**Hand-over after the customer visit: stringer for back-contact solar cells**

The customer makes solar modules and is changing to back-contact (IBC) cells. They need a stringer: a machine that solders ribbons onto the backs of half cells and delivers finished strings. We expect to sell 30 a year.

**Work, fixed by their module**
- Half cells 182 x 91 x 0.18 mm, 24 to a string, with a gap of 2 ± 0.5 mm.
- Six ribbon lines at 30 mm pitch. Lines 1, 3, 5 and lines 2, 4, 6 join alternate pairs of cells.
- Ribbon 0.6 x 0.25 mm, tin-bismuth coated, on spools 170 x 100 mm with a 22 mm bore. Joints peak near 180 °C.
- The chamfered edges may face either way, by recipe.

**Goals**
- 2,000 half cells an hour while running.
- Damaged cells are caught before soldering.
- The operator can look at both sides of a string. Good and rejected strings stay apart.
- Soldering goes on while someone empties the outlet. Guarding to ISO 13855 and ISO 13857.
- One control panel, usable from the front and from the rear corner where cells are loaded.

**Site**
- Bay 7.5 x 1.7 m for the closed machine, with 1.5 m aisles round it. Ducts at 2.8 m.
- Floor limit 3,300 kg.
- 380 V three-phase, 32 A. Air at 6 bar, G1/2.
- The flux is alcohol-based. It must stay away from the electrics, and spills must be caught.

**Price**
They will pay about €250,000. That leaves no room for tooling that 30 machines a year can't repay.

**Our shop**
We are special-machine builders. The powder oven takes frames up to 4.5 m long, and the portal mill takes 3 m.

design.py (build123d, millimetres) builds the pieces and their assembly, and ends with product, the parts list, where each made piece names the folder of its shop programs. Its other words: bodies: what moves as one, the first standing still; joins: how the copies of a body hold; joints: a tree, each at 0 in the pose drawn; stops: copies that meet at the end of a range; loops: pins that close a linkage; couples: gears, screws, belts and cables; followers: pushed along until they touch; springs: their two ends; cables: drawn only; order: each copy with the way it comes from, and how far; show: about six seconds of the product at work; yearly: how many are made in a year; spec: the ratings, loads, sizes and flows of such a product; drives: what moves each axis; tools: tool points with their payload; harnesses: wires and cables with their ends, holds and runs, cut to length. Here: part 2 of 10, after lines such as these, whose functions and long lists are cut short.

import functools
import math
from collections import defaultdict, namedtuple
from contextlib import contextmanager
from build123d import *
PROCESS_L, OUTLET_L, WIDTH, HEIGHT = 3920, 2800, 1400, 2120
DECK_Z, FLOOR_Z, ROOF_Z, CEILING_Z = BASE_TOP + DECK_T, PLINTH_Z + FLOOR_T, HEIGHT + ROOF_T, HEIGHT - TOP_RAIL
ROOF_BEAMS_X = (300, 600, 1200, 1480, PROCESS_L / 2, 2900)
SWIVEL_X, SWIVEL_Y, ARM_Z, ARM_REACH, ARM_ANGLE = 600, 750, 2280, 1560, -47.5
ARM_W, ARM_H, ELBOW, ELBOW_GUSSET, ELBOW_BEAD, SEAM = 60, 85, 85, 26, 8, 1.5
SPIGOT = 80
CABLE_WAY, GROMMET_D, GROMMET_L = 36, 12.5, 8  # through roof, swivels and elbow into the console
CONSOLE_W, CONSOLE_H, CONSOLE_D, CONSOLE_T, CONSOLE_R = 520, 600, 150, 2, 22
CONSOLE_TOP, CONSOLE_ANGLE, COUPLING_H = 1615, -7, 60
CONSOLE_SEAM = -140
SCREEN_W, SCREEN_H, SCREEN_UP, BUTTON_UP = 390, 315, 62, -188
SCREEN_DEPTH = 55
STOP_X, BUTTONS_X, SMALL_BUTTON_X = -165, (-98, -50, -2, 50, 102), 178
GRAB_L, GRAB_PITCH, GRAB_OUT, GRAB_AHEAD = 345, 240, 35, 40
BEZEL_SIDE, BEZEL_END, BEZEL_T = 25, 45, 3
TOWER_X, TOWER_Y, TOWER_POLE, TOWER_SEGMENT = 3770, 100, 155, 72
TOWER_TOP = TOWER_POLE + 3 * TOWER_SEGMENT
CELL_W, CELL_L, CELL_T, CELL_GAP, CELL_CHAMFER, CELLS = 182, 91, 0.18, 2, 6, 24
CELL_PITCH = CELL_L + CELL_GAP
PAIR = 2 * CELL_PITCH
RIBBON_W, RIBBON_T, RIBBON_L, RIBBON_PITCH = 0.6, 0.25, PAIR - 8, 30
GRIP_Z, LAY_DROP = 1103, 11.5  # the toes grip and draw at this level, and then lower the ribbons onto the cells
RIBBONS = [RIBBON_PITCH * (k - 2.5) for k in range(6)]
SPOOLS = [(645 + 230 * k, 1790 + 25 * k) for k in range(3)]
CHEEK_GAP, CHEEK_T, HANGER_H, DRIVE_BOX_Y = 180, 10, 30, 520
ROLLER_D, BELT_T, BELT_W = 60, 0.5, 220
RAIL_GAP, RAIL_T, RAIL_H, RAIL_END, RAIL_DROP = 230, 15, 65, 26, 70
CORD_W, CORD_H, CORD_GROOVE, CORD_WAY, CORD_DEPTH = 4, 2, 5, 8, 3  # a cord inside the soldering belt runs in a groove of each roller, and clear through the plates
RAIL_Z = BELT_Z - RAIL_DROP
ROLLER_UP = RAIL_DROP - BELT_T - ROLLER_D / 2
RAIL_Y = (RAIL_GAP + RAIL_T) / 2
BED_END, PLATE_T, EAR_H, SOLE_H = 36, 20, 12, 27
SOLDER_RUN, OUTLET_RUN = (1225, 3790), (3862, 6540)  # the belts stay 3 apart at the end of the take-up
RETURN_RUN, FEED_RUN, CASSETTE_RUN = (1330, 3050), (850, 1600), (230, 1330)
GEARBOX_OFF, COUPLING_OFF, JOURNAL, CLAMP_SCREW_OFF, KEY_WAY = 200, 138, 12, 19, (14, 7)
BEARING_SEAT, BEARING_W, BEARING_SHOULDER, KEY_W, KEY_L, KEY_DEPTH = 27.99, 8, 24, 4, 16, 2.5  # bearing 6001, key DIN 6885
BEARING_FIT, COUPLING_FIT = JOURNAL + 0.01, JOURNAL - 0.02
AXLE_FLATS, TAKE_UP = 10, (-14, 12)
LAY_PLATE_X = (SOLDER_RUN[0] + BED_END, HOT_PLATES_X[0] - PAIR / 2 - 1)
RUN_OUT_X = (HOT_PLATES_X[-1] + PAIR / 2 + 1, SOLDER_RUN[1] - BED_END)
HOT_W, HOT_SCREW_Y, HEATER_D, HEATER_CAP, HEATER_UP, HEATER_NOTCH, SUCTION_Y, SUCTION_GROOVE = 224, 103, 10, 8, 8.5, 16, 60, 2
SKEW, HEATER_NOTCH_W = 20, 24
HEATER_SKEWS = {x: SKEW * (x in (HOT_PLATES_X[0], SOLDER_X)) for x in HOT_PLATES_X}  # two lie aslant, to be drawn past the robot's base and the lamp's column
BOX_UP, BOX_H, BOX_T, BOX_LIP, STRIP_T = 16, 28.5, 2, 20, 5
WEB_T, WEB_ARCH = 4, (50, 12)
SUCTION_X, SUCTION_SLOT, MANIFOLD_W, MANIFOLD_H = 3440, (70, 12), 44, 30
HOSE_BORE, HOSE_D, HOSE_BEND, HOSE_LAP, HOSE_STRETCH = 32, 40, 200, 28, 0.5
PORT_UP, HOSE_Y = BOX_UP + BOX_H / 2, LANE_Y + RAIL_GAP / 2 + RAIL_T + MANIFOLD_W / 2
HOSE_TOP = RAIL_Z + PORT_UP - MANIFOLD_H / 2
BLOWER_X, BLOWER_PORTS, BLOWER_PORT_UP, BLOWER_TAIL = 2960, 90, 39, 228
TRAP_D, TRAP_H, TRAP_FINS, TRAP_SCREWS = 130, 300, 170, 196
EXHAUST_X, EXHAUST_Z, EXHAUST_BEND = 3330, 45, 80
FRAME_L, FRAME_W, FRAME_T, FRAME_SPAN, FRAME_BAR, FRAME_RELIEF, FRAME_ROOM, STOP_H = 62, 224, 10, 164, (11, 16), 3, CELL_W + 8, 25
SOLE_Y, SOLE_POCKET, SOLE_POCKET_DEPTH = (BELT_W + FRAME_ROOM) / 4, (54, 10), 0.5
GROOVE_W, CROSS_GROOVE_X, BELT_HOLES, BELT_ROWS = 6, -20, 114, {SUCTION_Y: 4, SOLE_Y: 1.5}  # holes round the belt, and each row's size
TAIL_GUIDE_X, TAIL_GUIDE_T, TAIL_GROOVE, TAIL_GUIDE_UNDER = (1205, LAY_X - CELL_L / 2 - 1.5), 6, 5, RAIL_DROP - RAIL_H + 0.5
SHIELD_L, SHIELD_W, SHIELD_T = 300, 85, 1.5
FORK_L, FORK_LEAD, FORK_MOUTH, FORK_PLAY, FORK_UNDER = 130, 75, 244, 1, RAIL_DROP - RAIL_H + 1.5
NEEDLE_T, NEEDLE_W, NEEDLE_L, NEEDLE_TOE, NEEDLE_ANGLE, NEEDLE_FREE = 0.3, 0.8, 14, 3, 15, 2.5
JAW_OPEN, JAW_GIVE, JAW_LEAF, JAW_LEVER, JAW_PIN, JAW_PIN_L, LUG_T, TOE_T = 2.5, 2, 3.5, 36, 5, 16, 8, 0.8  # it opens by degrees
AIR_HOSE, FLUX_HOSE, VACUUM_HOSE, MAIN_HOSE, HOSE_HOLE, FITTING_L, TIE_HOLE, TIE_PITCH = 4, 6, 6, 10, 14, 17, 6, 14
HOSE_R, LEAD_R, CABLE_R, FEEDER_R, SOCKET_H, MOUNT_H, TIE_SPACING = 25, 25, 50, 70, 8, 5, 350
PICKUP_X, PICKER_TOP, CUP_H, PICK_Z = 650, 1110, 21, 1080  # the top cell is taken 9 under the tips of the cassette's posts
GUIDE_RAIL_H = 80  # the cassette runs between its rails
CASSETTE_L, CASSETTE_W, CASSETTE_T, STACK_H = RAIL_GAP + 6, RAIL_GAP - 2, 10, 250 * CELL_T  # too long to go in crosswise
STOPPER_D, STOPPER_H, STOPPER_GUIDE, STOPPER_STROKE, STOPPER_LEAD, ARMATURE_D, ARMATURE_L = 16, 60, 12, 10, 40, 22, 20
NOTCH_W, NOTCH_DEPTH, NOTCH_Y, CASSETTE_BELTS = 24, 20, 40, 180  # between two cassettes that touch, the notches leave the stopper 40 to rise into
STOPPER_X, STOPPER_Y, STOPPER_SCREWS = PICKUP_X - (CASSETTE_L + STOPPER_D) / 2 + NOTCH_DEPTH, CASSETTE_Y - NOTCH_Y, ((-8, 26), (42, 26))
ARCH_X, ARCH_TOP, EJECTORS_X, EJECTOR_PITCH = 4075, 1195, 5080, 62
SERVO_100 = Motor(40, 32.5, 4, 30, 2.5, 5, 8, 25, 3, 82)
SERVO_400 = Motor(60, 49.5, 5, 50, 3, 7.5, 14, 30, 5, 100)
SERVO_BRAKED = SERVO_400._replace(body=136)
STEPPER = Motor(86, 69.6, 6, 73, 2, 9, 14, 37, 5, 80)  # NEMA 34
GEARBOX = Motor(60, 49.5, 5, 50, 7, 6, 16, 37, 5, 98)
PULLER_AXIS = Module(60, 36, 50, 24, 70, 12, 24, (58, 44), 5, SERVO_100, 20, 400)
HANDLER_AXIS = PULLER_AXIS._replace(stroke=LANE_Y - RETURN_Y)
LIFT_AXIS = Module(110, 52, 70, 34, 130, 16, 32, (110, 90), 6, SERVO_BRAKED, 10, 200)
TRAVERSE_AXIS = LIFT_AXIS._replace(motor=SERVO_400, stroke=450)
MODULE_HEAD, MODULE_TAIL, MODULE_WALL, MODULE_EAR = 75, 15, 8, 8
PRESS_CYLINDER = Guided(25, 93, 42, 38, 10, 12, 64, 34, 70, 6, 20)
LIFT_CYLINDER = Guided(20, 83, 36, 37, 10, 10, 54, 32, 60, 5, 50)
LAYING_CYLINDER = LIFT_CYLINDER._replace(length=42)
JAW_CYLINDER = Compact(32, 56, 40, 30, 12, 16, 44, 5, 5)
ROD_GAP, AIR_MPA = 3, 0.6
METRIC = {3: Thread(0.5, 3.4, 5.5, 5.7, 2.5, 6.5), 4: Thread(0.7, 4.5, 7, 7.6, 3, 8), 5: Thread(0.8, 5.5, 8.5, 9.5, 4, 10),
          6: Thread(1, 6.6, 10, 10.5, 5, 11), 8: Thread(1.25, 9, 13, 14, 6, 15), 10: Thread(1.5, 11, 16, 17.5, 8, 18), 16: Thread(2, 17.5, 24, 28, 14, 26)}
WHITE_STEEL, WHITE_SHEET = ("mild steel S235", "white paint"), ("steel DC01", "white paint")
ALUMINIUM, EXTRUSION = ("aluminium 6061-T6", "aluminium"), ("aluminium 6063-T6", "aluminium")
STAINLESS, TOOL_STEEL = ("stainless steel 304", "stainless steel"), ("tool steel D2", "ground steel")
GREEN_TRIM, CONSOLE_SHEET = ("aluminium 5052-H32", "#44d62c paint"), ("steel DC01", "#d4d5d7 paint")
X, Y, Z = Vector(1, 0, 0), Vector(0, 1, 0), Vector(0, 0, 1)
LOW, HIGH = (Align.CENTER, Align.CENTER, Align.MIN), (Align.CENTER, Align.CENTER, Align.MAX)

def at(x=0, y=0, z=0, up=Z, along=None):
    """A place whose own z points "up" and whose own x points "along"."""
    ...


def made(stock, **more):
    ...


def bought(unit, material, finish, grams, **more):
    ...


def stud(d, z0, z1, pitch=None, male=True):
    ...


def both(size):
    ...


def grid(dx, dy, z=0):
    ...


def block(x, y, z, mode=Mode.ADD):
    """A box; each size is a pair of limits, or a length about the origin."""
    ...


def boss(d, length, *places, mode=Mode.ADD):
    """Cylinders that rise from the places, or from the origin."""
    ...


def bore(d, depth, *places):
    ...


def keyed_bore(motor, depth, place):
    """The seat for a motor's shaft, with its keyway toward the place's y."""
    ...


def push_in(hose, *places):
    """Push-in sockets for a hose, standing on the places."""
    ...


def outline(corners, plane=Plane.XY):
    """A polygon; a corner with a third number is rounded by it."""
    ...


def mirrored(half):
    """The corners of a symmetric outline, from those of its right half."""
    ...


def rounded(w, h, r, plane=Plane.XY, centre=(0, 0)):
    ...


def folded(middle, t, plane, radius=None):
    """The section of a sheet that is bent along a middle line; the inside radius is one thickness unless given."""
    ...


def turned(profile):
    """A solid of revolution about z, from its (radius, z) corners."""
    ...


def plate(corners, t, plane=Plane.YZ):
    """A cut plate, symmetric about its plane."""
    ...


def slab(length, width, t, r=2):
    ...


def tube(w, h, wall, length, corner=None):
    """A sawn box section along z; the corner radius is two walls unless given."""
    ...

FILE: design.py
# ---------------------------------------------------------------- Pendant, console and tower light
SWIVEL = "support arm top joint 60 x 85, with friction brake, stops and cable grommet"
COUPLING = "support arm housing coupling 60 x 85, with friction brake and stops"
DROP_L = ARM_Z - ELBOW - CONSOLE_TOP - COUPLING_H


def arm_elbow():
    """A quarter bend about the crossing of the two tube axes, with a gusset, a bead at each mouth, the seam of its cable cover, and a spigot toward +x."""
    out, side, bend = ARM_H / 2 + 4, ARM_W / 2 + 4, 115
    with BuildPart() as elbow:
        extrude(outline([(ELBOW, out), (-out, out, bend), (-out, -ELBOW), (out, -ELBOW), (out, -out - ELBOW_GUSSET, 8), (out + ELBOW_GUSSET, -out, 8), (ELBOW, -out)], Plane.XZ), side, both=True)
        fillet([edge for edge in elbow.edges() if abs(edge.center().Y) > side - 1 and max(edge.center().X, -edge.center().Z) < ELBOW - 1], 6)
        for mouth in (along_x(ELBOW, 0, 0), at(z=-ELBOW, up=-Z, along=Y)):
            extrude(rounded(2 * side + 4, 2 * out + 4, 8, Plane(mouth)), -ELBOW_BEAD)
        with BuildSketch(*[Plane.XZ.offset(y) for y in both(2 * side)]):
            with Locations((bend - out, out - bend)):
                Circle(bend - 16)
                Circle(bend - 16 - SEAM, mode=Mode.SUBTRACT)
                Rectangle(bend, bend, align=(Align.MAX, Align.MIN), mode=Mode.INTERSECT)
        extrude(amount=SEAM, both=True, mode=Mode.SUBTRACT)
        extrude(rounded(ARM_W - 10.2, ARM_H - 10.2, 5, Plane.YZ.offset(ELBOW)), SPIGOT, X)
    return elbow.part


def elbow_passage(down):
    """The cored way for the cables, from so far under the arm's axis to the grommet in the spigot's end."""
    extrude(folded([(0, -down), (0, 0), (ELBOW + SPIGOT - GROMMET_L, 0)], CABLE_WAY, Plane.XZ, 30), CABLE_WAY / 2, both=True, mode=Mode.SUBTRACT)
    bore(GROMMET_D, SPIGOT, at(ELBOW, 0, 0, X))


@bought(SWIVEL, "aluminium", "white paint", 1300)
def make_swivel_foot():
    rise = ARM_Z - ELBOW - ROOF_Z
    with BuildPart() as foot:
        add(slab(110, 150, 12, 12))
        add(turned([(0, 0), (48, 0), (48, rise), (25, rise), (25, rise + 30), (29, rise + 30), (29, rise + 36), (0, rise + 36)]))
        bore(CABLE_WAY, rise + 36)
    return foot.part


@bought(SWIVEL, "aluminium", "white paint", 1500)
def make_swivel_head():
    with BuildPart() as head:
        add(arm_elbow())
        bore(50.1, 36, (0, 0, -ELBOW))
        bore(58.2, 6.2, (0, 0, 29.95 - ELBOW))
        elbow_passage(ELBOW - 36)
    return head.part


@bought("support arm elbow 60 x 85 with cable grommet", "aluminium", "white paint", 1100)
def make_arm_elbow():
    with BuildPart() as elbow:
        add(arm_elbow())
        extrude(rounded(ARM_H - 10.2, ARM_W - 10.2, 5, Plane.XY.offset(-ELBOW)), SPIGOT, -Z)
        elbow_passage(ELBOW + SPIGOT)
    return elbow.part


@made(("aluminium 6063-T6", "white paint"))
def make_arm_tube():
    return tube(ARM_W, ARM_H, 5, ARM_REACH - 2 * ELBOW)


@made(("aluminium 6063-T6", "white paint"))
def make_drop_tube():
    return tube(ARM_H, ARM_W, 5, DROP_L)


@bought(COUPLING, "aluminium", "white paint", 700)
def make_coupling_collar():
    with BuildPart() as collar:
        add(turned([(30.05, 12), (68, 12), (68, 38, 8), (54, COUPLING_H), (0, COUPLING_H), (0, 40.2), (40.1, 40.2), (40.1, 30), (30.05, 30)]))
        extrude(rounded(ARM_H - 10.2, ARM_W - 10.2, 5, Plane.XY.offset(COUPLING_H)), SPIGOT)
        extrude(rounded(CABLE_WAY, CABLE_WAY, 8), COUPLING_H + SPIGOT, mode=Mode.SUBTRACT)
        with PolarLocations(70, 4):
            Cylinder(8, COUPLING_H, align=LOW, mode=Mode.SUBTRACT)
    return collar.part


@bought(COUPLING, "aluminium", "white paint", 400)
def make_coupling_flange():
    return turned([(18, 0), (62, 0), (62, 11.8), (30, 11.8), (30, 30), (40, 30), (40, 40), (18, 40)])


def console_wall(end):
    """The top (1) or bottom (-1) of the console's wall, with the sides as far as their welded seam."""
    x, z = (CONSOLE_W - CONSOLE_T) / 2, end * (CONSOLE_H - CONSOLE_T) / 2
    with BuildPart() as wall:
        extrude(folded(mirrored([(x, CONSOLE_SEAM), (x, z)]), CONSOLE_T, Plane.XZ, CONSOLE_R - CONSOLE_T), CONSOLE_D / 2 - CONSOLE_T, both=True)
    return wall.part


@made(CONSOLE_SHEET)
def make_console_shell():
    with BuildPart() as shell:
        add(console_wall(1))
        bore(CABLE_WAY, CONSOLE_T, (0, 0, CONSOLE_H / 2 - CONSOLE_T))
    return shell.part


@made(CONSOLE_SHEET)
def make_console_bottom():
    return console_wall(-1)


@made(WHITE_SHEET)
def make_console_face():
    with BuildPart() as face:
        add(slab(CONSOLE_W, CONSOLE_H, CONSOLE_T, CONSOLE_R))
        extrude(rounded(SCREEN_W - 20, SCREEN_H - 20, 2, centre=(0, SCREEN_UP)), CONSOLE_T, mode=Mode.SUBTRACT)
        bore(22.2, CONSOLE_T, *[(x, BUTTON_UP, 0) for x in (STOP_X, *BUTTONS_X)])
        bore(16.2, CONSOLE_T, (SMALL_BUTTON_X, BUTTON_UP, 0))
    return face.part


@made(CONSOLE_SHEET)
def make_console_bezel():
    with BuildPart() as bezel:
        add(slab(CONSOLE_W, CONSOLE_H, BEZEL_T, CONSOLE_R))
        extrude(rounded(CONSOLE_W - 2 * BEZEL_SIDE, CONSOLE_H - 2 * BEZEL_END, 3), BEZEL_T, mode=Mode.SUBTRACT)
    return bezel.part


@made(WHITE_SHEET)
def make_console_rim():
    with BuildPart() as rim:
        add(slab(CONSOLE_W, CONSOLE_H, CONSOLE_T, CONSOLE_R))
        extrude(rounded(CONSOLE_W - 70, CONSOLE_H - 70, 10), CONSOLE_T, mode=Mode.SUBTRACT)
    return rim.part


@made(WHITE_SHEET)
def make_console_back():
    return slab(CONSOLE_W - 24, CONSOLE_H - 24, CONSOLE_T, 12)


@bought("bar handle 345 long, posts 240 apart, tapped M6", "aluminium", "grey paint", 220)
def make_grab_bar():
    with BuildPart() as bar:
        boss(18, GRAB_L, at(GRAB_AHEAD, -GRAB_L / 2, GRAB_OUT, Y))
        chamfer(bar.edges().filter_by(GeomType.CIRCLE), 2)
        for y in both(GRAB_PITCH):
            extrude(outline([(-9, 0), (12, 0), (GRAB_AHEAD, GRAB_OUT - 6), (GRAB_AHEAD, GRAB_OUT + 6), (-9, 16, 4)], Plane.XZ.offset(y)), 6, both=True)
    return bar.part


STRAIN_RELIEF = at(0, 100, -SCREEN_DEPTH, -Z, -Y)


def tie_bridge():
    with BuildPart() as bridge:
        block(10, 8, (0, MOUNT_H))
        block(5.5, 8, (1.5, 3.5), Mode.SUBTRACT)
    return bridge.part


@bought("touch panel computer 15 inch with button inputs, cut-out 370 x 295, 24 V 45 W", "aluminium and glass", "#2b2b2d plastic", 4800)
def make_touch_panel():
    with BuildPart() as panel:
        add(slab(SCREEN_W, SCREEN_H, 8, 4))
        block(310, 235, (6, 8), Mode.SUBTRACT)
        extrude(rounded(SCREEN_W - 20.2, SCREEN_H - 20.2, 2), SCREEN_DEPTH, -Z)
        add(STRAIN_RELIEF * tie_bridge())
    return panel.part


STOP_BUTTON = "emergency stop button 22 mm, 40 mm head, twist release, 2 NC, with collar 60"


@bought(STOP_BUTTON, "PA6", "yellow plastic", 55, threads=stud(22, 0, -16, 1))
def make_stop_button_collar():
    return turned([(0, -47), (11, -47), (11, 0), (34, 0), (34, 14, 3), (26, 18), (24, 8), (0, 8)])


@bought(STOP_BUTTON, "PA6", "red plastic", 20)
def make_stop_button_head():
    return turned([(0, 8), (13, 8), (13, 20), (20, 22), (20, 36, 5), (0, 39)])


@bought("lit control button M22 with bezel 29, 1 NO, 24 V", "stainless steel 304", "dark grey plastic", 34, threads=stud(22, 0, -16, 1))
def make_push_button():
    return turned([(0, -30), (11, -30), (11, 0), (14.5, 0), (14, 6), (10.5, 6), (10.5, 5), (10, 7), (0, 7)])


@bought("computer power button M16 with bezel 20, 1 NO, 24 V", "stainless steel 304", "dark grey plastic", 17, threads=stud(16, 0, -14, 1))
def make_power_button():
    return turned([(0, -28), (8, -28), (8, 0), (10, 0), (9.5, 3), (0, 3)])


def panel_nut(d):
    with BuildPart() as nut:
        with BuildSketch():
            RegularPolygon(d / 2 + 1.5, 6, major_radius=False)
            Circle(d / 2, mode=Mode.SUBTRACT)
        extrude(amount=-3)
    return nut.part


@bought("panel nut M22 x 1", "brass", "nickel", 5, threads=stud(22, 0, -3, 1, male=False))
def make_button_nut():
    return panel_nut(22)


@bought("panel nut M16 x 1", "brass", "nickel", 3, threads=stud(16, 0, -3, 1, male=False))
def make_small_button_nut():
    return panel_nut(16)


def tower_segment(level):
    low, high = (TOWER_POLE + k * TOWER_SEGMENT for k in (level, level + 1))
    return turned([(5.05, low), (33, low), (35, low + 2), (35, high - 2), (33, high), (5.05, high)])


@bought("signal tower base 70 with foot, tube and tie rod, 24 V", "aluminium", "chrome", 300)
def make_tower_pole():
    return turned([(0, 0), (35, 0), (35, 6), (16, 6), (16, 25), (12.5, 25), (12.5, 70), (33, 80), (33, TOWER_POLE), (5, TOWER_POLE), (5, TOWER_TOP), (0, TOWER_TOP)])


@bought("signal tower segment 70, green LED 24 V 1 W", "PC", "#10d848 plastic", 90)
def make_green_lamp():
    return tower_segment(0)


@bought("signal tower segment 70, yellow LED 24 V 1 W", "PC", "#f8e010 plastic", 90)
def make_yellow_lamp():
    return tower_segment(1)


@bought("signal tower segment 70 with cap, red LED 24 V 1 W", "PC", "#e8102c plastic", 100)
def make_red_lamp():
    with BuildPart() as lamp:
        add(tower_segment(2))
        boss(62, 5, (0, 0, TOWER_TOP))
    return lamp.part


@bought("axial fan 150 with finger guards, 300 m3/h, 230 V 30 W", "aluminium", "black paint", 800)
def make_fume_fan():
    with BuildPart() as fan:
        with BuildSketch():
            SlotOverall(186, 30)
        extrude(amount=5)
        boss(149, 50)  # spigot for a 150 duct, EN 1506
        bore(142, 50)
        with BuildSketch(Plane.XY, Plane.XY.offset(48)):
            with PolarLocations(53, 4):
                Rectangle(38, 2)
            for r in range(36, 64, 9):
                add(Circle(r + 1, mode=Mode.PRIVATE) - Circle(r - 1, mode=Mode.PRIVATE))
        extrude(amount=2)
        boss(56, 45)
        with Locations((0, 0, 22)), PolarLocations(48, 5):
            Box(47, 44, 2, rotation=(35, 0, 0))
    return fan.part


# ---------------------------------------------------------------- Bought drives
def motor_socket(motor):
    return at(0, motor.square / 2 + SOCKET_H, -round(0.7 * motor.body), Y)


def motor_case(motor):
    """The flange's face lies on z = 0 and the socket for its one cable faces +y."""
    with BuildPart() as case:
        Box(motor.square, motor.square, motor.body, align=HIGH)
        chamfer(case.edges().filter_by(Axis.Z), 0.04 * motor.square)
        bore(2.3 * motor.screw + 1, motor.body, *grid(motor.bolts, motor.bolts, -motor.flange - motor.body))
        with Locations(*grid(motor.square, motor.square, -motor.flange)):
            Box(motor.square - motor.bolts, motor.square - motor.bolts, motor.body, align=HIGH, mode=Mode.SUBTRACT)
        boss(motor.spigot, motor.spigot_h)
        with Locations(motor_socket(motor)):
            Box(22, 22, SOCKET_H, align=HIGH)
        bore(motor.shaft + 0.2, 0.8 * motor.body + motor.spigot_h, (0, 0, -0.8 * motor.body))
    return case.part


def motor_shaft(motor, inside=None):
    inside = inside or 0.75 * motor.body
    with BuildPart() as shaft:
        boss(motor.shaft, inside + motor.shaft_l, (0, 0, -inside))
        chamfer(shaft.edges().group_by(Axis.Z)[-1], 0.04 * motor.shaft)
        block(motor.key, (0, motor.shaft / 2 + 0.4 * motor.key), (0.28 * motor.shaft_l, 0.88 * motor.shaft_l))
        bore(motor.key, 2 * motor.key, at(z=motor.shaft_l, up=-Z))
    return shaft.part


SMALL_SERVO, SERVO = "AC servo motor 40 flange, 0.1 kW, 3000 rpm", "AC servo motor 60 flange, 0.4 kW, 3000 rpm"
STEPPER_MOTOR, PLANETARY = "three-phase closed-loop stepper NEMA 34 with encoder, 80 long, 4.5 N m, 48 V 4 A peak", f"{SERVO}, sold with its two-stage planetary gearbox, 20 : 1, 55 N m"
TORQUES = {SERVO_100: (0.32, 1.0), SERVO_400: (1.27, 3.8), SERVO_BRAKED: (1.27, 3.8), STEPPER: (2.2, 4.5)}
GEAR_RATIO, GEAR_EFFICIENCY, SCREW_EFFICIENCY, SERVO_RPM = 20, 0.94, 0.9, 3000


@bought(SMALL_SERVO, "aluminium and steel", "black paint", 435)
def make_small_servo_case():
    return motor_case(SERVO_100)


@bought(SMALL_SERVO, "steel C45", "steel", 46)
def make_small_servo_shaft():
    return motor_shaft(SERVO_100)


@bought(SERVO, "aluminium and steel", "black paint", 1131)
def make_servo_case():
    return motor_case(SERVO_400)


@bought(SERVO, "steel C45", "steel", 169)
def make_servo_shaft():
    return motor_shaft(SERVO_400)


@bought(f"{SERVO}, brake", "aluminium and steel", "black paint", 1357)
def make_braked_servo_case():
    return motor_case(SERVO_BRAKED)


@bought(f"{SERVO}, brake", "steel C45", "steel", 203)
def make_braked_servo_shaft():
    return motor_shaft(SERVO_BRAKED)


@bought(STEPPER_MOTOR, "aluminium and steel", "black paint", 2200)
def make_stepper_case():
    return motor_case(STEPPER)


@bought(STEPPER_MOTOR, "stainless steel 303", "ground steel", 120)
def make_stepper_shaft():
    return motor_shaft(STEPPER)


@bought(PLANETARY, "steel and aluminium", "grey paint", 1268)
def make_gearbox_housing():
    with BuildPart() as housing:
        block(GEARBOX.square, GEARBOX.square, (-GEARBOX.flange, 0))
        block(GEARBOX.square, GEARBOX.square, (-GEARBOX.body, 18.5 - GEARBOX.body))
        chamfer(housing.edges().filter_by(Axis.Z), 3)
        boss(59, GEARBOX.body, (0, 0, -GEARBOX.body))
        boss(GEARBOX.spigot, GEARBOX.spigot_h)
        bore(SERVO_400.spigot + 0.04, 7, (0, 0, -GEARBOX.body))
        bore(25.8, 33, (0, 0, -GEARBOX.body))
        bore(GEARBOX.shaft + 0.2, 72, (0, 0, -65))
    return housing.part


@bought(PLANETARY, "alloy steel 42CrMo4", "steel", 110)
def make_gearbox_shaft():
    return motor_shaft(GEARBOX, 64.5)


@bought(PLANETARY, "aluminium and steel", "black paint", 1147)
def make_geared_servo_case():
    with BuildPart() as case:
        add(motor_case(SERVO_400))
        boss(METRIC[SERVO_400.screw].cap, SERVO_400.screw, *grid(SERVO_400.bolts, SERVO_400.bolts, -SERVO_400.flange - SERVO_400.screw))
    return case.part


@bought(PLANETARY, "steel C45", "steel", 261)
def make_geared_servo_shaft():  # with the hub of the sun wheel
    with BuildPart() as shaft:
        boss(SERVO_400.shaft, 83, (0, 0, -75))
        boss(25.6, 24.7, (0, 0, 8))
        boss(12, 25.4, (0, 0, 8))
    return shaft.part


def module_length(module):
    return MODULE_HEAD + module.carriage + module.stroke + MODULE_TAIL


def module_name(module):
    return f"ball screw linear module {module.width} wide, {module.screw} x {module.lead}, stroke {module.stroke}, with clamp coupling"


def module_base(module):
    """It lies on z = 0 and runs along x from the motor's flange."""
    length, inside = module_length(module), module.width - 2 * MODULE_WALL
    with BuildPart() as base:
        block((0, length), module.width, (0, module.height))
        block((12, length), module.width + 4 * MODULE_EAR, (0, MODULE_WALL))
        block((0, 12), module.width, (0, module.top - 4))
        block((12, 55), inside, (MODULE_WALL, module.height), Mode.SUBTRACT)
        block((MODULE_HEAD, length - MODULE_TAIL), inside, (MODULE_WALL, module.height), Mode.SUBTRACT)
        bore(module.motor.spigot + 0.04, 12, along_x(0, 0, module.axis))
        bore(module.screw + 0.1, length - 4, along_x(0, 0, module.axis))
    return base.part


def module_carriage(module):
    """Its table lies on z = 0."""
    with BuildPart() as carriage:
        block(module.carriage, module.width, (module.height + 0.1 - module.top, 0))
        block(module.carriage, module.width - 2 * MODULE_WALL - 0.1, (MODULE_WALL + 0.05 - module.top, 0))
        bore(module.screw + 0.1, module.carriage, along_x(-module.carriage / 2, 0, module.axis - module.top))
    return carriage.part


def module_screw(module):
    with BuildPart() as screw:
        boss(module.screw, module_length(module) - 18.1, (0, 0, 14))
        boss(module.coupling, 40.9, (0, 0, 14))
        keyed_bore(module.motor, module.motor.shaft_l - 13.8, at(z=14))
    return screw.part


@bought(module_name(PULLER_AXIS), "aluminium and steel", "aluminium", 2300)
def make_puller_module_base():
    return module_base(PULLER_AXIS)


@bought(module_name(PULLER_AXIS), "steel", "dark grey paint", 350)
def make_puller_module_carriage():
    return module_carriage(PULLER_AXIS)


@bought(module_name(PULLER_AXIS), "bearing steel", "ground steel", 480)
def make_puller_module_screw():
    return module_screw(PULLER_AXIS)


@bought(module_name(HANDLER_AXIS), "aluminium and steel", "aluminium", 2150)
def make_handler_module_base():
    return module_base(HANDLER_AXIS)


@bought(module_name(HANDLER_AXIS), "steel", "dark grey paint", 350)
def make_handler_module_carriage():
    return module_carriage(HANDLER_AXIS)


@bought(module_name(HANDLER_AXIS), "bearing steel", "ground steel", 450)
def make_handler_module_screw():
    return module_screw(HANDLER_AXIS)


@bought(module_name(LIFT_AXIS), "aluminium and steel", "aluminium", 4300)
def make_lift_module_base():
    return module_base(LIFT_AXIS)


@bought(module_name(LIFT_AXIS), "steel", "dark grey paint", 1300)
def make_lift_module_carriage():
    return module_carriage(LIFT_AXIS)


@bought(module_name(LIFT_AXIS), "bearing steel", "ground steel", 750)
def make_lift_module_screw():
    return module_screw(LIFT_AXIS)


@bought(module_name(TRAVERSE_AXIS), "aluminium and steel", "aluminium", 6400)
def make_traverse_module_base():
    return module_base(TRAVERSE_AXIS)


@bought(module_name(TRAVERSE_AXIS), "steel", "dark grey paint", 1300)
def make_traverse_module_carriage():
    return module_carriage(TRAVERSE_AXIS)


@bought(module_name(TRAVERSE_AXIS), "bearing steel", "ground steel", 1100)
def make_traverse_module_screw():
    return module_screw(TRAVERSE_AXIS)


def cylinder_name(guided):
    return f"guided air cylinder {guided.bore} x {guided.stroke}, double acting, with two reed switches on one plug, and throttle fittings for {AIR_HOSE} mm tube"


def air_ports(guided):
    """The port that drives the slide out, and the one that draws it in."""
    return [at(-guided.width / 2, 0, z, -X) for z in (6 - guided.length - guided.stroke, -6)]


def cylinder_body(guided):
    """Its front lies on z = 0, its mounting face toward +y."""
    length = guided.length + guided.stroke
    with BuildPart() as body:
        extrude(rounded(guided.width, guided.thick, 2), length, -Z)
        bore(guided.rod + 0.1, length, *[(x, 0, -length) for x in both(guided.rods)])
        bore(guided.bore, guided.stroke + 8, (0, 0, -guided.stroke - 20))
        bore(guided.bore / 2 + 0.1, 12, (0, 0, -12))
        push_in(AIR_HOSE, *air_ports(guided))
    return body.part


def cylinder_slide(guided):
    length = guided.length + guided.stroke
    with BuildPart() as slide:
        extrude(rounded(guided.width - 2, guided.thick - 6, 2, Plane.XY.offset(ROD_GAP)), guided.plate)
        boss(guided.rod, length, *[(x, 0, ROD_GAP - length) for x in both(guided.rods)])
        boss(guided.bore / 2, guided.stroke + 20 + ROD_GAP, (0, 0, -guided.stroke - 20))
        boss(guided.bore - 0.1, 8, (0, 0, -guided.stroke - 20))
    return slide.part


@bought(cylinder_name(PRESS_CYLINDER), "aluminium", "aluminium", 400)
def make_press_cylinder_body():
    return cylinder_body(PRESS_CYLINDER)


@bought(cylinder_name(PRESS_CYLINDER), "steel", "nickel", 240)
def make_press_cylinder_slide():
    return cylinder_slide(PRESS_CYLINDER)


@bought(cylinder_name(LIFT_CYLINDER), "aluminium", "aluminium", 600)
def make_lift_cylinder_body():
    return cylinder_body(LIFT_CYLINDER)


@bought(cylinder_name(LIFT_CYLINDER), "steel", "nickel", 300)
def make_lift_cylinder_slide():
    return cylinder_slide(LIFT_CYLINDER)


LAYING = f"three-position {cylinder_name(LAYING_CYLINDER)}, first stroke {LAY_DROP}"
FIRST_STROKE_PORT = Pos(0, 0, 14) * air_ports(LAYING_CYLINDER)[0]


@bought(LAYING, "aluminium", "aluminium", 660)
def make_laying_cylinder_body():
    with BuildPart() as body:
        add(cylinder_body(LAYING_CYLINDER))
        push_in(AIR_HOSE, FIRST_STROKE_PORT)
    return body.part


@bought(LAYING, "steel", "nickel", 310)
def make_laying_cylinder_slide():
    return cylinder_slide(LAYING_CYLINDER)


COMPACT = f"compact air cylinder {JAW_CYLINDER.bore} x {JAW_CYLINDER.stroke}, double acting, with rod clevis and pin, two reed switches on one plug, and fittings for {AIR_HOSE} mm tube"


@bought(COMPACT, "aluminium", "aluminium", 190)
def make_jaw_cylinder_body():
    size = JAW_CYLINDER
    with BuildPart() as body:
        extrude(rounded(size.width, size.thick, 2), size.length + size.stroke, -Z)
        bore(size.bore, size.stroke + 8, (0, 0, -size.stroke - 20))
        bore(size.rod + 0.1, 12, (0, 0, -12))
        push_in(AIR_HOSE, *air_ports(size))
    return body.part


@bought(COMPACT, "steel", "nickel", 70)
def make_jaw_cylinder_rod():
    size = JAW_CYLINDER
    with BuildPart() as rod:
        boss(size.bore - 0.1, 8, (0, 0, -size.stroke - 20))
        boss(size.rod, size.stroke + 22, (0, 0, -size.stroke - 20))
        block(size.rod, 20, (2, size.clevis + 5))
        block(size.rod, 10.4, (size.clevis - 7, size.clevis + 5), Mode.SUBTRACT)
        boss(JAW_PIN, 20, at(0, -10, size.clevis, Y))
    return rod.part


IDLER, MOTOR_ROLLER = "conveyor roller 60, 230 between frames, axle 12 with flats, cross tapped M5", "drum motor 60 x 230, 24 V 40 W, 0.3 m/s, 1.5 N m"


def roller_axle():
    """The flats at its ends lie in the rails' slots."""
    left, right = both(RAIL_GAP)
    half = [(9, right - 12), (6, right - 12), (6, right + RAIL_T - 1.5), (5, right + RAIL_T - 0.5), (0, right + RAIL_T - 0.5)]
    with BuildPart() as axle:
        add(turned(half + [(r, -z) for r, z in reversed(half)]))
        for ends in ((left - RAIL_T, left), (right, right + RAIL_T)):
            for y in both(AXLE_FLATS):
                block(JOURNAL, (y, 2 * y), ends, Mode.SUBTRACT)
    return axle.part


def roller_shell(wall=2):
    (left, right), r = both(RAIL_GAP - 4), ROLLER_D / 2
    return turned([(6.05, left), (r, left), (r, right), (6.05, right), (6.05, right - 9.9), (r - wall, right - 9.9), (r - wall, left + 9.9), (6.05, left + 9.9)])


def cord_groove():
    (left, right), r = both(CORD_GROOVE), ROLLER_D / 2
    return turned([(r - CORD_DEPTH, left), (r + 1, left), (r + 1, right), (r - CORD_DEPTH, right)])


GROOVED_IDLER = f"{IDLER}, with guide groove {CORD_GROOVE} x {CORD_DEPTH}"


@bought(GROOVED_IDLER, "steel", "zinc steel", 300)
def make_grooved_idler_axle():
    return roller_axle()


@bought(GROOVED_IDLER, "steel", "zinc steel", 1700)
def make_grooved_idler_roller():
    with BuildPart() as roller:
        add(roller_shell(CORD_DEPTH + 2))
        add(cord_groove(), mode=Mode.SUBTRACT)
    return roller.part


@bought(IDLER, "steel", "zinc steel", 300)
def make_idler_axle():
    return roller_axle()


@bought(IDLER, "steel", "zinc steel", 800)
def make_idler_roller():
    return roller_shell()


@bought(MOTOR_ROLLER, "steel", "zinc steel", 1200)
def make_drum_motor_axle():
    with BuildPart() as axle:
        add(roller_axle())
        Cylinder(24, 110)  # stator
    return axle.part


@bought(MOTOR_ROLLER, "steel", "stainless steel", 900)
def make_drum_motor_shell():
    return roller_shell()


@bought("BEARING 6001", "bearing steel", "ground steel", 7)
def make_bearing_inner_ring():
    return turned([(6, 0), (8.55, 0), (8.55, 8), (6, 8)])


@bought("BEARING 6001", "bearing steel", "ground steel", 15)
def make_bearing_outer_ring():
    return turned([(8.6, 0), (14, 0), (14, 8), (8.6, 8)])


@bought("bellows coupling 30 N m, 55 x 54, bores 12 and 16 with keyways, clamp hubs", "aluminium and stainless steel", "aluminium", 280)
def make_roller_coupling():
    with BuildPart() as coupling:
        add(turned([(JOURNAL / 2, 0), (27.5, 0), (27.5, 18), (23, 18), (23, 36), (27.5, 36), (27.5, 54), (JOURNAL / 2, 54)]))
        keyed_bore(GEARBOX, 30, at(z=54, up=-Z))
        block(KEY_W + 0.04, (0, JOURNAL / 2 + 1.8), (0, 22), Mode.SUBTRACT)
        bore(10, 20, *[at(CLAMP_SCREW_OFF, -10, z, -Y) for z in (9, 45)])  # down to the clamp screws' heads
    return coupling.part


@bought("mark-free wafer cup 20 with one fold and moulded-in M5 stem, 11 N", "silicone rubber", "translucent white", 3.4, threads=stud(5, 0, 4.5))
def make_suction_cup():
    return turned([(1.1, 4.5), (2.5, 4.5), (2.5, 0), (4.5, 0), (4.5, -7.5), (9.2, -11.5), (5.5, -15.5), (10, -CUP_H), (8.5, -CUP_H), (1.1, -14)])


# ---------------------------------------------------------------- Conveyors: x runs from the tail roller, z from the rails' underside
def run_length(run):
    return run[1] - run[0]


def axle_slots(run, geared=False):
    """From and to along the rail: the idler's take-up, and the seat that keeps a drum motor's axle from turning."""
    return [TAKE_UP] if geared else [TAKE_UP, tuple(run_length(run) + x for x in both(JOURNAL + 0.2))]


def side_rail(run, inward=None, height=RAIL_H):
    """A geared conveyor's rail has its bearing seat in the face that looks "inward"."""
    length = run_length(run)
    with BuildPart() as rail:
        block((-RAIL_END, length + RAIL_END), RAIL_T, (0, height))
        for slot in axle_slots(run, inward is not None):
            extrude(rounded(run_length(slot), AXLE_FLATS + 0.1, 3, Plane.XZ, (sum(slot) / 2, ROLLER_UP)), RAIL_T, both=True, mode=Mode.SUBTRACT)
        if inward is not None:
            seat = at(length, inward.Y * RAIL_T / 2, ROLLER_UP, -inward)
            bore(BEARING_SEAT, BEARING_W, seat)
            bore(BEARING_SHOULDER, RAIL_T, seat)
    return rail.part


def heater_notches(inward):
    """Where the heaters' axes cross a rail."""
    return [x - SOLDER_RUN[0] - round(inward.Y * RAIL_Y * math.tan(math.radians(skew))) for x, skew in HEATER_SKEWS.items()]


def heated_rail(inward):
    with BuildPart() as rail:
        add(side_rail(SOLDER_RUN, inward))
        for x in heater_notches(inward):
            extrude(rounded(HEATER_NOTCH_W, 2 * HEATER_NOTCH, 6, Plane.XZ, (x, RAIL_H)), RAIL_T, both=True, mode=Mode.SUBTRACT)
    return rail.part


def slider_bed(run, lengths=1):
    left, right = both(RAIL_GAP - BOX_T)
    top = RAIL_DROP - BELT_T - BOX_T / 2
    with BuildPart() as bed:
        extrude(folded([(left, top - 32), (left, top), (right, top), (right, top - 32)], BOX_T, Plane.YZ.offset(BED_END)), (run_length(run) - 2 * BED_END) / lengths, X)
    return bed.part


def belt(run, width=BELT_W, inward=0):
    with BuildPart() as loop:
        with BuildSketch(Plane.XZ):
            with Locations((run_length(run) / 2, ROLLER_UP)):
                SlotCenterToCenter(run_length(run), ROLLER_D + 2 * BELT_T)
                SlotCenterToCenter(run_length(run), ROLLER_D - 2 * inward, mode=Mode.SUBTRACT)
        extrude(amount=width / 2, both=True)
    return loop.part


def suction_slot(x, z):
    return rounded(*SUCTION_SLOT, 5.5, Plane.XZ, (x, z))


@made(ALUMINIUM)
def make_conveyor_stand():
    top, out = RAIL_Z - DECK_Z, RAIL_GAP / 2 + RAIL_T
    return plate(mirrored([(105, 0), (105, 60, 10), (out, 110), (out, top), (out - 25, top), (out - 25, 116, 10), (78, 62), (78, SOLE_H, 8)]), PLATE_T)


@made(ALUMINIUM)
def make_soldering_rail():
    return heated_rail(Y)


@made(ALUMINIUM)
def make_rear_soldering_rail():
    with BuildPart() as rail:
        add(heated_rail(-Y))
        extrude(suction_slot(SUCTION_X - SOLDER_RUN[0], PORT_UP), RAIL_T, both=True, mode=Mode.SUBTRACT)
    return rail.part


@made(ALUMINIUM)
def make_outlet_rail():
    return side_rail(OUTLET_RUN, Y)


@made(ALUMINIUM)
def make_rear_outlet_rail():
    return side_rail(OUTLET_RUN, -Y)


@made(ALUMINIUM)
def make_return_rail():
    return side_rail(RETURN_RUN)


@made(ALUMINIUM)
def make_feed_rail():
    return side_rail(FEED_RUN)


@made(ALUMINIUM)
def make_cassette_rail():
    return side_rail(CASSETTE_RUN, height=GUIDE_RAIL_H)


@made(STAINLESS)
def make_outlet_bed():
    return slider_bed(OUTLET_RUN, 2)


@made(STAINLESS)
def make_return_bed():
    return slider_bed(RETURN_RUN)


@made(STAINLESS)
def make_feed_bed():
    return slider_bed(FEED_RUN)


@made(STAINLESS)
def make_cassette_bed():
    with BuildPart() as bed:
        add(slider_bed(CASSETTE_RUN))
        bore(70, RAIL_DROP, (PICKUP_X - CASSETTE_RUN[0], 0, 0))
        bore(STOPPER_D + 4, RAIL_DROP, (STOPPER_X - CASSETTE_RUN[0], -NOTCH_Y, 0))
    return bed.part

def belt_name(kind, run, width=BELT_W, stretch=0.003):
    """Belts are drawn in open behind the old one, and spliced on the machine."""
    return f"{kind} belt {width} x {BELT_T}, open, with ends prepared for a heat splice, {round((2 * run_length(run) + math.pi * (ROLLER_D + BELT_T)) * (1 - stretch))} long"


@bought(belt_name("perforated PTFE glass cloth", SOLDER_RUN, stretch=0) + f", with aramid guide cord {CORD_W} x {CORD_H}", "PTFE", "#a9804f plastic", 1150, flexible=True)
def make_soldering_belt():
    with BuildSketch(Plane.XZ) as middle:
        with Locations((run_length(SOLDER_RUN) / 2, ROLLER_UP)):
            SlotCenterToCenter(run_length(SOLDER_RUN), ROLLER_D + BELT_T)
    way = middle.sketch.wire()
    pitches = [Plane(way @ (k / BELT_HOLES), Y, (way % (k / BELT_HOLES)).cross(Y)) for k in range(BELT_HOLES)]
    with BuildPart() as loop:
        add(belt(SOLDER_RUN))
        add(belt(SOLDER_RUN, CORD_W, CORD_H))
        for y, d in BELT_ROWS.items():  # all the way round, under the cells and under the frames' soles
            with Locations(*pitches), GridLocations(2 * y, 1, 2, 1):
                Cylinder(d / 2, 4 * BELT_T, mode=Mode.SUBTRACT)
    return loop.part


@bought(belt_name("PU", OUTLET_RUN), "rubber PU", "light grey rubber", 750, flexible=True)
def make_outlet_belt():
    return belt(OUTLET_RUN)


@bought(belt_name("PTFE glass cloth", RETURN_RUN, stretch=0), "PTFE", "#a9804f plastic", 790, flexible=True)
def make_return_belt():
    return belt(RETURN_RUN)


@bought(belt_name("PU", FEED_RUN), "rubber PU", "white rubber", 230, flexible=True)
def make_feed_belt():
    return belt(FEED_RUN)


@bought(belt_name("PU", CASSETTE_RUN, 40), "rubber PU", "green rubber", 55, flexible=True)
def make_cassette_belt():
    return belt(CASSETTE_RUN, 40)


def roller_profile():
    face_z, seat, stub, r = RAIL_GAP / 2, BEARING_FIT / 2, COUPLING_FIT / 2, ROLLER_D / 2
    end = [(r, face_z - 3), (r - 1, face_z - 2), (8, face_z - 2), (8, face_z), (seat, face_z), (seat, face_z + BEARING_W + 1)]
    short = [*end, (seat - 0.5, face_z + BEARING_W + 2), (0, face_z + BEARING_W + 2)]
    long = [*end, (stub, face_z + BEARING_W + 1), (stub, COUPLING_OFF + 20), (stub - 0.5, COUPLING_OFF + 21), (0, COUPLING_OFF + 21)]
    return [(r, -z) for r, z in reversed(short)] + long


KEY_SEAT = at(0, JOURNAL / 2 - KEY_DEPTH, COUPLING_OFF + 10, Y, Z)


@made(("steel C45", "nickel"))
def make_drive_roller():
    with BuildPart() as roller:
        add(turned(roller_profile()))
        add(cord_groove(), mode=Mode.SUBTRACT)
        with BuildSketch(KEY_SEAT):
            SlotOverall(KEY_L, KEY_W)
        extrude(amount=KEY_W, mode=Mode.SUBTRACT)
    return roller.part


@bought("parallel key DIN 6885 A 4 x 4 x 16", "steel C45", "steel", 2)
def make_roller_key():
    with BuildPart() as key:
        with BuildSketch():
            SlotOverall(KEY_L, KEY_W)
        extrude(amount=KEY_W)
    return key.part


@made(ALUMINIUM)
def make_gearbox_stand():
    axis = RAIL_Z + ROLLER_UP - DECK_Z
    with BuildPart() as stand:
        add(plate(mirrored([(70, 0), (70, EAR_H), (38, EAR_H, 8), (38, axis + 34, 6)]), PLATE_T, Plane.XZ))
        bore(GEARBOX.spigot + 0.03, PLATE_T, at(0, -PLATE_T / 2, axis, Y))
        bore(59, PLATE_T - GEARBOX.spigot_h, at(0, -PLATE_T / 2, axis, Y))
        with Locations((CLAMP_SCREW_OFF, -PLATE_T / 2, axis)):
            block(KEY_WAY[0], (0, KEY_WAY[1]), (0, 40), Mode.SUBTRACT)  # a key reaches the coupling's clamp screw from above
    return stand.part


def suction_box():
    """Half of the box under the plates; the two halves are butt welded."""
    wall, low, high = (RAIL_GAP - BOX_T) / 2, BOX_T / 2, BOX_H - BOX_T / 2
    side = [(wall, low), (wall, high), (RAIL_GAP / 2 - BOX_LIP, high)]
    with BuildPart() as box:
        extrude(folded([(-y, z) for y, z in reversed(side)] + side, BOX_T, Plane.YZ), run_length(SOLDER_RUN) / 2 - BED_END, X)
    return box.part


@made(STAINLESS)
def make_tail_suction_box():
    return suction_box()


@made(STAINLESS)
def make_head_suction_box():
    with BuildPart() as box:
        add(suction_box())
        extrude(suction_slot(SUCTION_X - sum(SOLDER_RUN) / 2, BOX_H / 2), RAIL_GAP, Y, mode=Mode.SUBTRACT)
    return box.part


@made(ALUMINIUM)
def make_suction_manifold():  # about its port, which lies on the rear rail with silicone sealant
    low, r = -MANIFOLD_H / 2 - HOSE_LAP, (HOSE_BORE + HOSE_STRETCH) / 2
    with BuildPart() as manifold:
        block(110, (0, MANIFOLD_W), MANIFOLD_H)
        with Locations((0, MANIFOLD_W / 2)):
            add(turned([(0, 0), (r, 0), (r, low + 1), (r - 1, low), (0, low)]))
        extrude(suction_slot(0, 0), MANIFOLD_W - 8, Y, mode=Mode.SUBTRACT)
        bore(HOSE_BORE - 5, SUCTION_SLOT[1] / 2 - low, (0, MANIFOLD_W / 2, low))
    return manifold.part


def wide_hose(corners, radius):
    """It starts downward from the origin."""
    with BuildPart() as hose:
        with BuildLine():
            FilletPolyline((0, 0, 0), *corners, radius=radius)
        with BuildSketch():
            Circle(HOSE_D / 2)
            Circle(HOSE_BORE / 2, mode=Mode.SUBTRACT)
        sweep()
    return hose.part


@bought("suction hose 32 x 40 with wire helix, to 150 C, cut to 570", "silicone", "#c8502a rubber", 330)
def make_suction_hose():  # from the manifold down to the flux trap
    drop = FLOOR_Z + TRAP_H - HOSE_TOP
    return turned([(HOSE_BORE / 2, drop), (HOSE_D / 2, drop), (HOSE_D / 2, 0), (HOSE_BORE / 2, 0)])


@bought("suction hose 32 x 40 with wire helix, to 150 C, cut to 815", "silicone", "#c8502a rubber", 470)
def make_exhaust_hose():  # takes the blower's fumes through the floor to the rear, where the works' extraction is joined
    out, down, back = BLOWER_X + BLOWER_TAIL - EXHAUST_X, FLOOR_Z + BLOWER_PORT_UP - EXHAUST_Z, WIDTH - HOSE_Y - BLOWER_PORTS
    return wide_hose([(0, 0, out), (0, down, out), (back, down, out)], EXHAUST_BEND)


@bought("worm drive hose clip 32 to 50, 9 wide", "stainless steel 304", "stainless steel", 22)
def make_hose_clip():
    with BuildPart() as clip:
        Cylinder(HOSE_D / 2 + 0.7, 9)
        block(16, (HOSE_D / 2 - 2, HOSE_D / 2 + 9), 11)
        boss(7, 14, along_x(0, HOSE_D / 2 + 5, 0))
        Cylinder(HOSE_D / 2, 11, mode=Mode.SUBTRACT)
    return clip.part


@made(STAINLESS)
def make_suction_box_end():
    return slab(RAIL_GAP - 1, BOX_H + STRIP_T, BOX_T)


@made(STAINLESS)
def make_suction_box_web():  # stitch welded along the box's middle, it carries the lid against the suction; air crosses by its arches
    wide, high = WEB_ARCH
    with BuildPart() as web:
        block(run_length(SOLDER_RUN) - 2 * BED_END - 10, WEB_T, (0, BOX_H - BOX_T))
        with BuildSketch(Plane.XZ):
            with GridLocations(PAIR, 1, 13, 1):
                RectangleRounded(wide, 2 * high, 6)
        extrude(amount=WEB_T, both=True, mode=Mode.SUBTRACT)
    return web.part


@made(("mica sheet", "#a39a86 plastic"))
def make_insulating_strip():  # the suction box's lid of rigid mica board for 500 C, bedded in 250 C silicone on the lips and round each hole
    with BuildPart() as strip:
        block(run_length(SOLDER_RUN) - 2 * BED_END - 0.4, HOT_W, (0, STRIP_T))
    return strip.part


def suction_grooves(length, soles):
    """The ends of the grooves under the belt's rows of holes; cross grooves feed those under the frames' soles."""
    end, rows = length / 2 - 8, BELT_ROWS if soles else [SUCTION_Y]
    grooves = [((-end, side * y), (end, side * y)) for y in rows for side in (-1, 1)]
    return grooves + [((CROSS_GROOVE_X, side * SUCTION_Y), (CROSS_GROOVE_X, side * SOLE_Y)) for side in (-1, 1) if soles]


def belt_plate(length, soles=True):
    """Its top carries the belt."""
    with BuildPart() as piece:
        block(length, HOT_W, (0, PLATE_T))
        with BuildSketch(Plane.XY.offset(PLATE_T)):
            for start, end in suction_grooves(length, soles):
                SlotCenterPoint((Vector(start) + Vector(end)) / 2, end, GROOVE_W)
        extrude(amount=-SUCTION_GROOVE, mode=Mode.SUBTRACT)
        block(length, CORD_WAY, (PLATE_T - CORD_DEPTH, PLATE_T), Mode.SUBTRACT)
    return piece.part


def heater_mouth(skew):
    """At the plate's rear edge, its z into the bore."""
    return Rot(Z=-skew) * at(0, HOT_W / 2 / math.cos(math.radians(skew)), HEATER_UP, -Y)


def heated_plate(skew):
    with BuildPart() as piece:
        add(belt_plate(PAIR - 2))
        bore(HEATER_D, 2 * HOT_W, heater_mouth(skew) * Pos(0, 0, -HEATER_D))
    return piece.part


@made(("aluminium 6061-T6", "dark grey aluminium"))
def make_hot_plate():
    return heated_plate(0)


@made(("aluminium 6061-T6", "dark grey aluminium"))
def make_skew_hot_plate():
    return heated_plate(SKEW)


@made(("aluminium 6061-T6", "dark grey aluminium"))
def make_laying_plate():
    return belt_plate(run_length(LAY_PLATE_X))


@made(("aluminium 6061-T6", "dark grey aluminium"))
def make_run_out_plate():
    return belt_plate(run_length(RUN_OUT_X), soles=False)


@bought("cartridge heater 10 x 220, 230 V 400 W, with type K thermocouple on its own lead, and ceramic end", "stainless steel", "stainless steel", 90)
def make_cartridge_heater():
    r = HEATER_D / 2 - 0.02
    return turned([(0, -HEATER_CAP), (3.5, -HEATER_CAP), (3.5, 0), (r, 0), (r, 219), (r - 1, 220), (0, 220)])


@made(("stainless steel 304", "chrome"))
def make_lead_shield():  # shades the heaters' leads from the lamps
    return slab(SHIELD_L, SHIELD_W, SHIELD_T, 4)


@made(("aluminium 6061-T6", "dark grey aluminium"))
def make_tail_guide():  # the cut ribbons' tails run in its grooves as far as the cell's edge
    length, top = run_length(TAIL_GUIDE_X), TAIL_GUIDE_UNDER + TAIL_GUIDE_T
    with BuildPart() as guide:
        add(slab(length, RAIL_GAP + 2 * RAIL_T, top))
        block(length, RAIL_GAP, (0, TAIL_GUIDE_UNDER), Mode.SUBTRACT)
        with BuildSketch(Plane.YZ):
            with Locations(*[(y, top) for y in RIBBONS]):
                Polygon((0, -TAIL_GROOVE), (TAIL_GROOVE, 0), (-TAIL_GROOVE, 0), align=None)
        extrude(amount=length, both=True, mode=Mode.SUBTRACT)
    return guide.part


@made(ALUMINIUM)
def make_sensor_arch():
    inside, height = RAIL_GAP / 2, ARCH_TOP - RAIL_Z - RAIL_H
    return plate(mirrored([(inside + RAIL_T + 3, height, 3), (inside + RAIL_T + 3, 0), (inside, 0), (inside, height - 20, 5)]), PLATE_T)


@bought("diffuse photoelectric sensor M12, 24 V", "brass", "nickel", 30, threads=stud(12, 0, -20, 1))
def make_string_sensor():
    return turned([(0, -30), (6, -30), (6, 0), (9, 0), (9, 4), (0, 4)])


@made(ALUMINIUM)
def make_frame_stop():  # a fork that centres each returning frame and holds it under the placer
    (back, stop), inside, guide = both(PLATE_T), RAIL_GAP / 2, (FRAME_W + FORK_PLAY) / 2
    arm = [(inside + RAIL_T, back, 3), (inside + RAIL_T, FORK_L, 3), (FORK_MOUTH / 2, FORK_L), (guide, FORK_L - FORK_LEAD), (guide, stop, 4.5)]
    with BuildPart() as fork:
        extrude(outline([(x, y, *r) for y, x, *r in mirrored(arm)]), STOP_H, Z)
        block((back, FORK_L), RAIL_GAP, (0, FORK_UNDER), Mode.SUBTRACT)
    return fork.part


@bought("inductive distance sensor M12 with lock nut, 0 to 8 mm, 0 to 10 V, 24 V, plug M12", "brass", "nickel", 30, threads=stud(12, 0, -19, 1))
def make_distance_sensor():
    with BuildPart() as sensor:
        boss(12, 50, (0, 0, -19))
        with BuildSketch():
            RegularPolygon(8.5, 6, major_radius=False)
        extrude(amount=4)
    return sensor.part


# ---------------------------------------------------------------- Cells and hold-down frames
@bought("string of 24 back-contact half cells 182 x 91, ribbon 0.6 x 0.25", "silicon", "#16245a paint", 185, prop=True)
def make_cell_string():
    with BuildPart() as string:
        with BuildSketch():
            with GridLocations(CELL_PITCH, 1, CELLS, 1):
                x, y = CELL_L / 2, CELL_W / 2
                Polygon((-x, -y), (x - CELL_CHAMFER, -y), (x, CELL_CHAMFER - y), (x, y - CELL_CHAMFER), (x - CELL_CHAMFER, y), (-x, y), align=None)
        extrude(amount=CELL_T)
        with BuildSketch(Plane.XY.offset(CELL_T)):
            for k, y in enumerate(RIBBONS):
                with Locations((0, y)), GridLocations(PAIR, 1, CELLS // 2 - k % 2, 1):
                    Rectangle(RIBBON_L, RIBBON_W)
        extrude(amount=RIBBON_T)
    return string.part


@bought("stack of 250 half cells 182 x 91", "silicon", "#16245a paint", 1740, prop=True)
def make_cell_stack():
    return slab(CELL_W, CELL_L, STACK_H)


@made(("stainless steel 430", "stainless steel"))
def make_hold_down_frame():
    """One for each cell, and so short that a puller's toes stand between two. The belt's suction holds its hollow soles with 8 N.
    Its two sides lie on one circle, so that it is no wider when skewed and can't wedge in the fork."""
    near, far = FRAME_BAR
    with BuildPart() as frame:
        with BuildSketch() as plan:
            Circle(FRAME_W / 2)
            Rectangle(FRAME_L, 2 * FRAME_W, mode=Mode.INTERSECT)
            fillet(plan.vertices(), 4)
        extrude(amount=FRAME_T)
        for width, x in ((2 * near, 0), (FRAME_L, far + FRAME_L / 2), (FRAME_L, -far - FRAME_L / 2)):
            extrude(rounded(width, FRAME_SPAN, 4.5, centre=(x, 0)), FRAME_T, mode=Mode.SUBTRACT)
        block(FRAME_L, FRAME_ROOM, (0, FRAME_RELIEF), Mode.SUBTRACT)
        for y in both(2 * SOLE_Y):
            extrude(rounded(*SOLE_POCKET, 4.5, centre=(0, y)), SOLE_POCKET_DEPTH, mode=Mode.SUBTRACT)
    return frame.part


@made(("stainless spring steel 301", "stainless steel"), flexible=True)
def make_needle_comb():
    """It lies under the frame's bars, with a row of three needles on each ribbon. Free, each is bent NEEDLE_FREE further, and presses with 0.14 N."""
    angle, (near, far) = math.radians(NEEDLE_ANGLE), FRAME_BAR
    level, low = FRAME_RELIEF - NEEDLE_T / 2, CELL_T + RIBBON_T + NEEDLE_T / 2 * math.cos(angle)
    with BuildPart() as comb:
        with BuildSketch(Plane.XY.offset(FRAME_RELIEF)):
            RectangleRounded(2 * far, FRAME_SPAN + 16, 2)
            RectangleRounded(2 * near, FRAME_SPAN, 1, mode=Mode.SUBTRACT)
        extrude(amount=-NEEDLE_T)
        for root, way in ((-far, -1), (-near, 1), (far, 1)):
            tip = root + way * NEEDLE_L
            needle = [(root - way, level), (tip - way * (level - low) / math.tan(angle), level), (tip, low)]
            toe = [(tip - way * NEEDLE_TOE * math.cos(angle), low + NEEDLE_TOE * math.sin(angle)), (tip, low)]
            for y in RIBBONS:
                extrude(folded(needle, NEEDLE_T, Plane.XZ.offset(y), 4 * NEEDLE_T), NEEDLE_W / 2, both=True)
                extrude(folded(toe, NEEDLE_T, Plane.XZ.offset(y)), NEEDLE_TOE / 2, both=True)
    return comb.part


# ---------------------------------------------------------------- Ribbon supply
@made(ALUMINIUM)
def make_spool_plate():
    (x0, z0), (x1, z1) = SPOOLS[0], SPOOLS[-1]
    left, right = ROOF_BEAMS_X[1] - 65 - x0, ROOF_BEAMS_X[2] + 40 - x0
    with BuildPart() as piece:
        add(plate([(left, CEILING_Z - z0), (left, 60, 30), (-55, -55, 20), (right, z1 - z0 - 50, 20), (right, CEILING_Z - z0)], CHEEK_T, Plane.XZ))
        bore(STEPPER.spigot + 0.1, CHEEK_T, *[at(x - x0, -CHEEK_T / 2, z - z0, Y) for x, z in SPOOLS])
    return piece.part
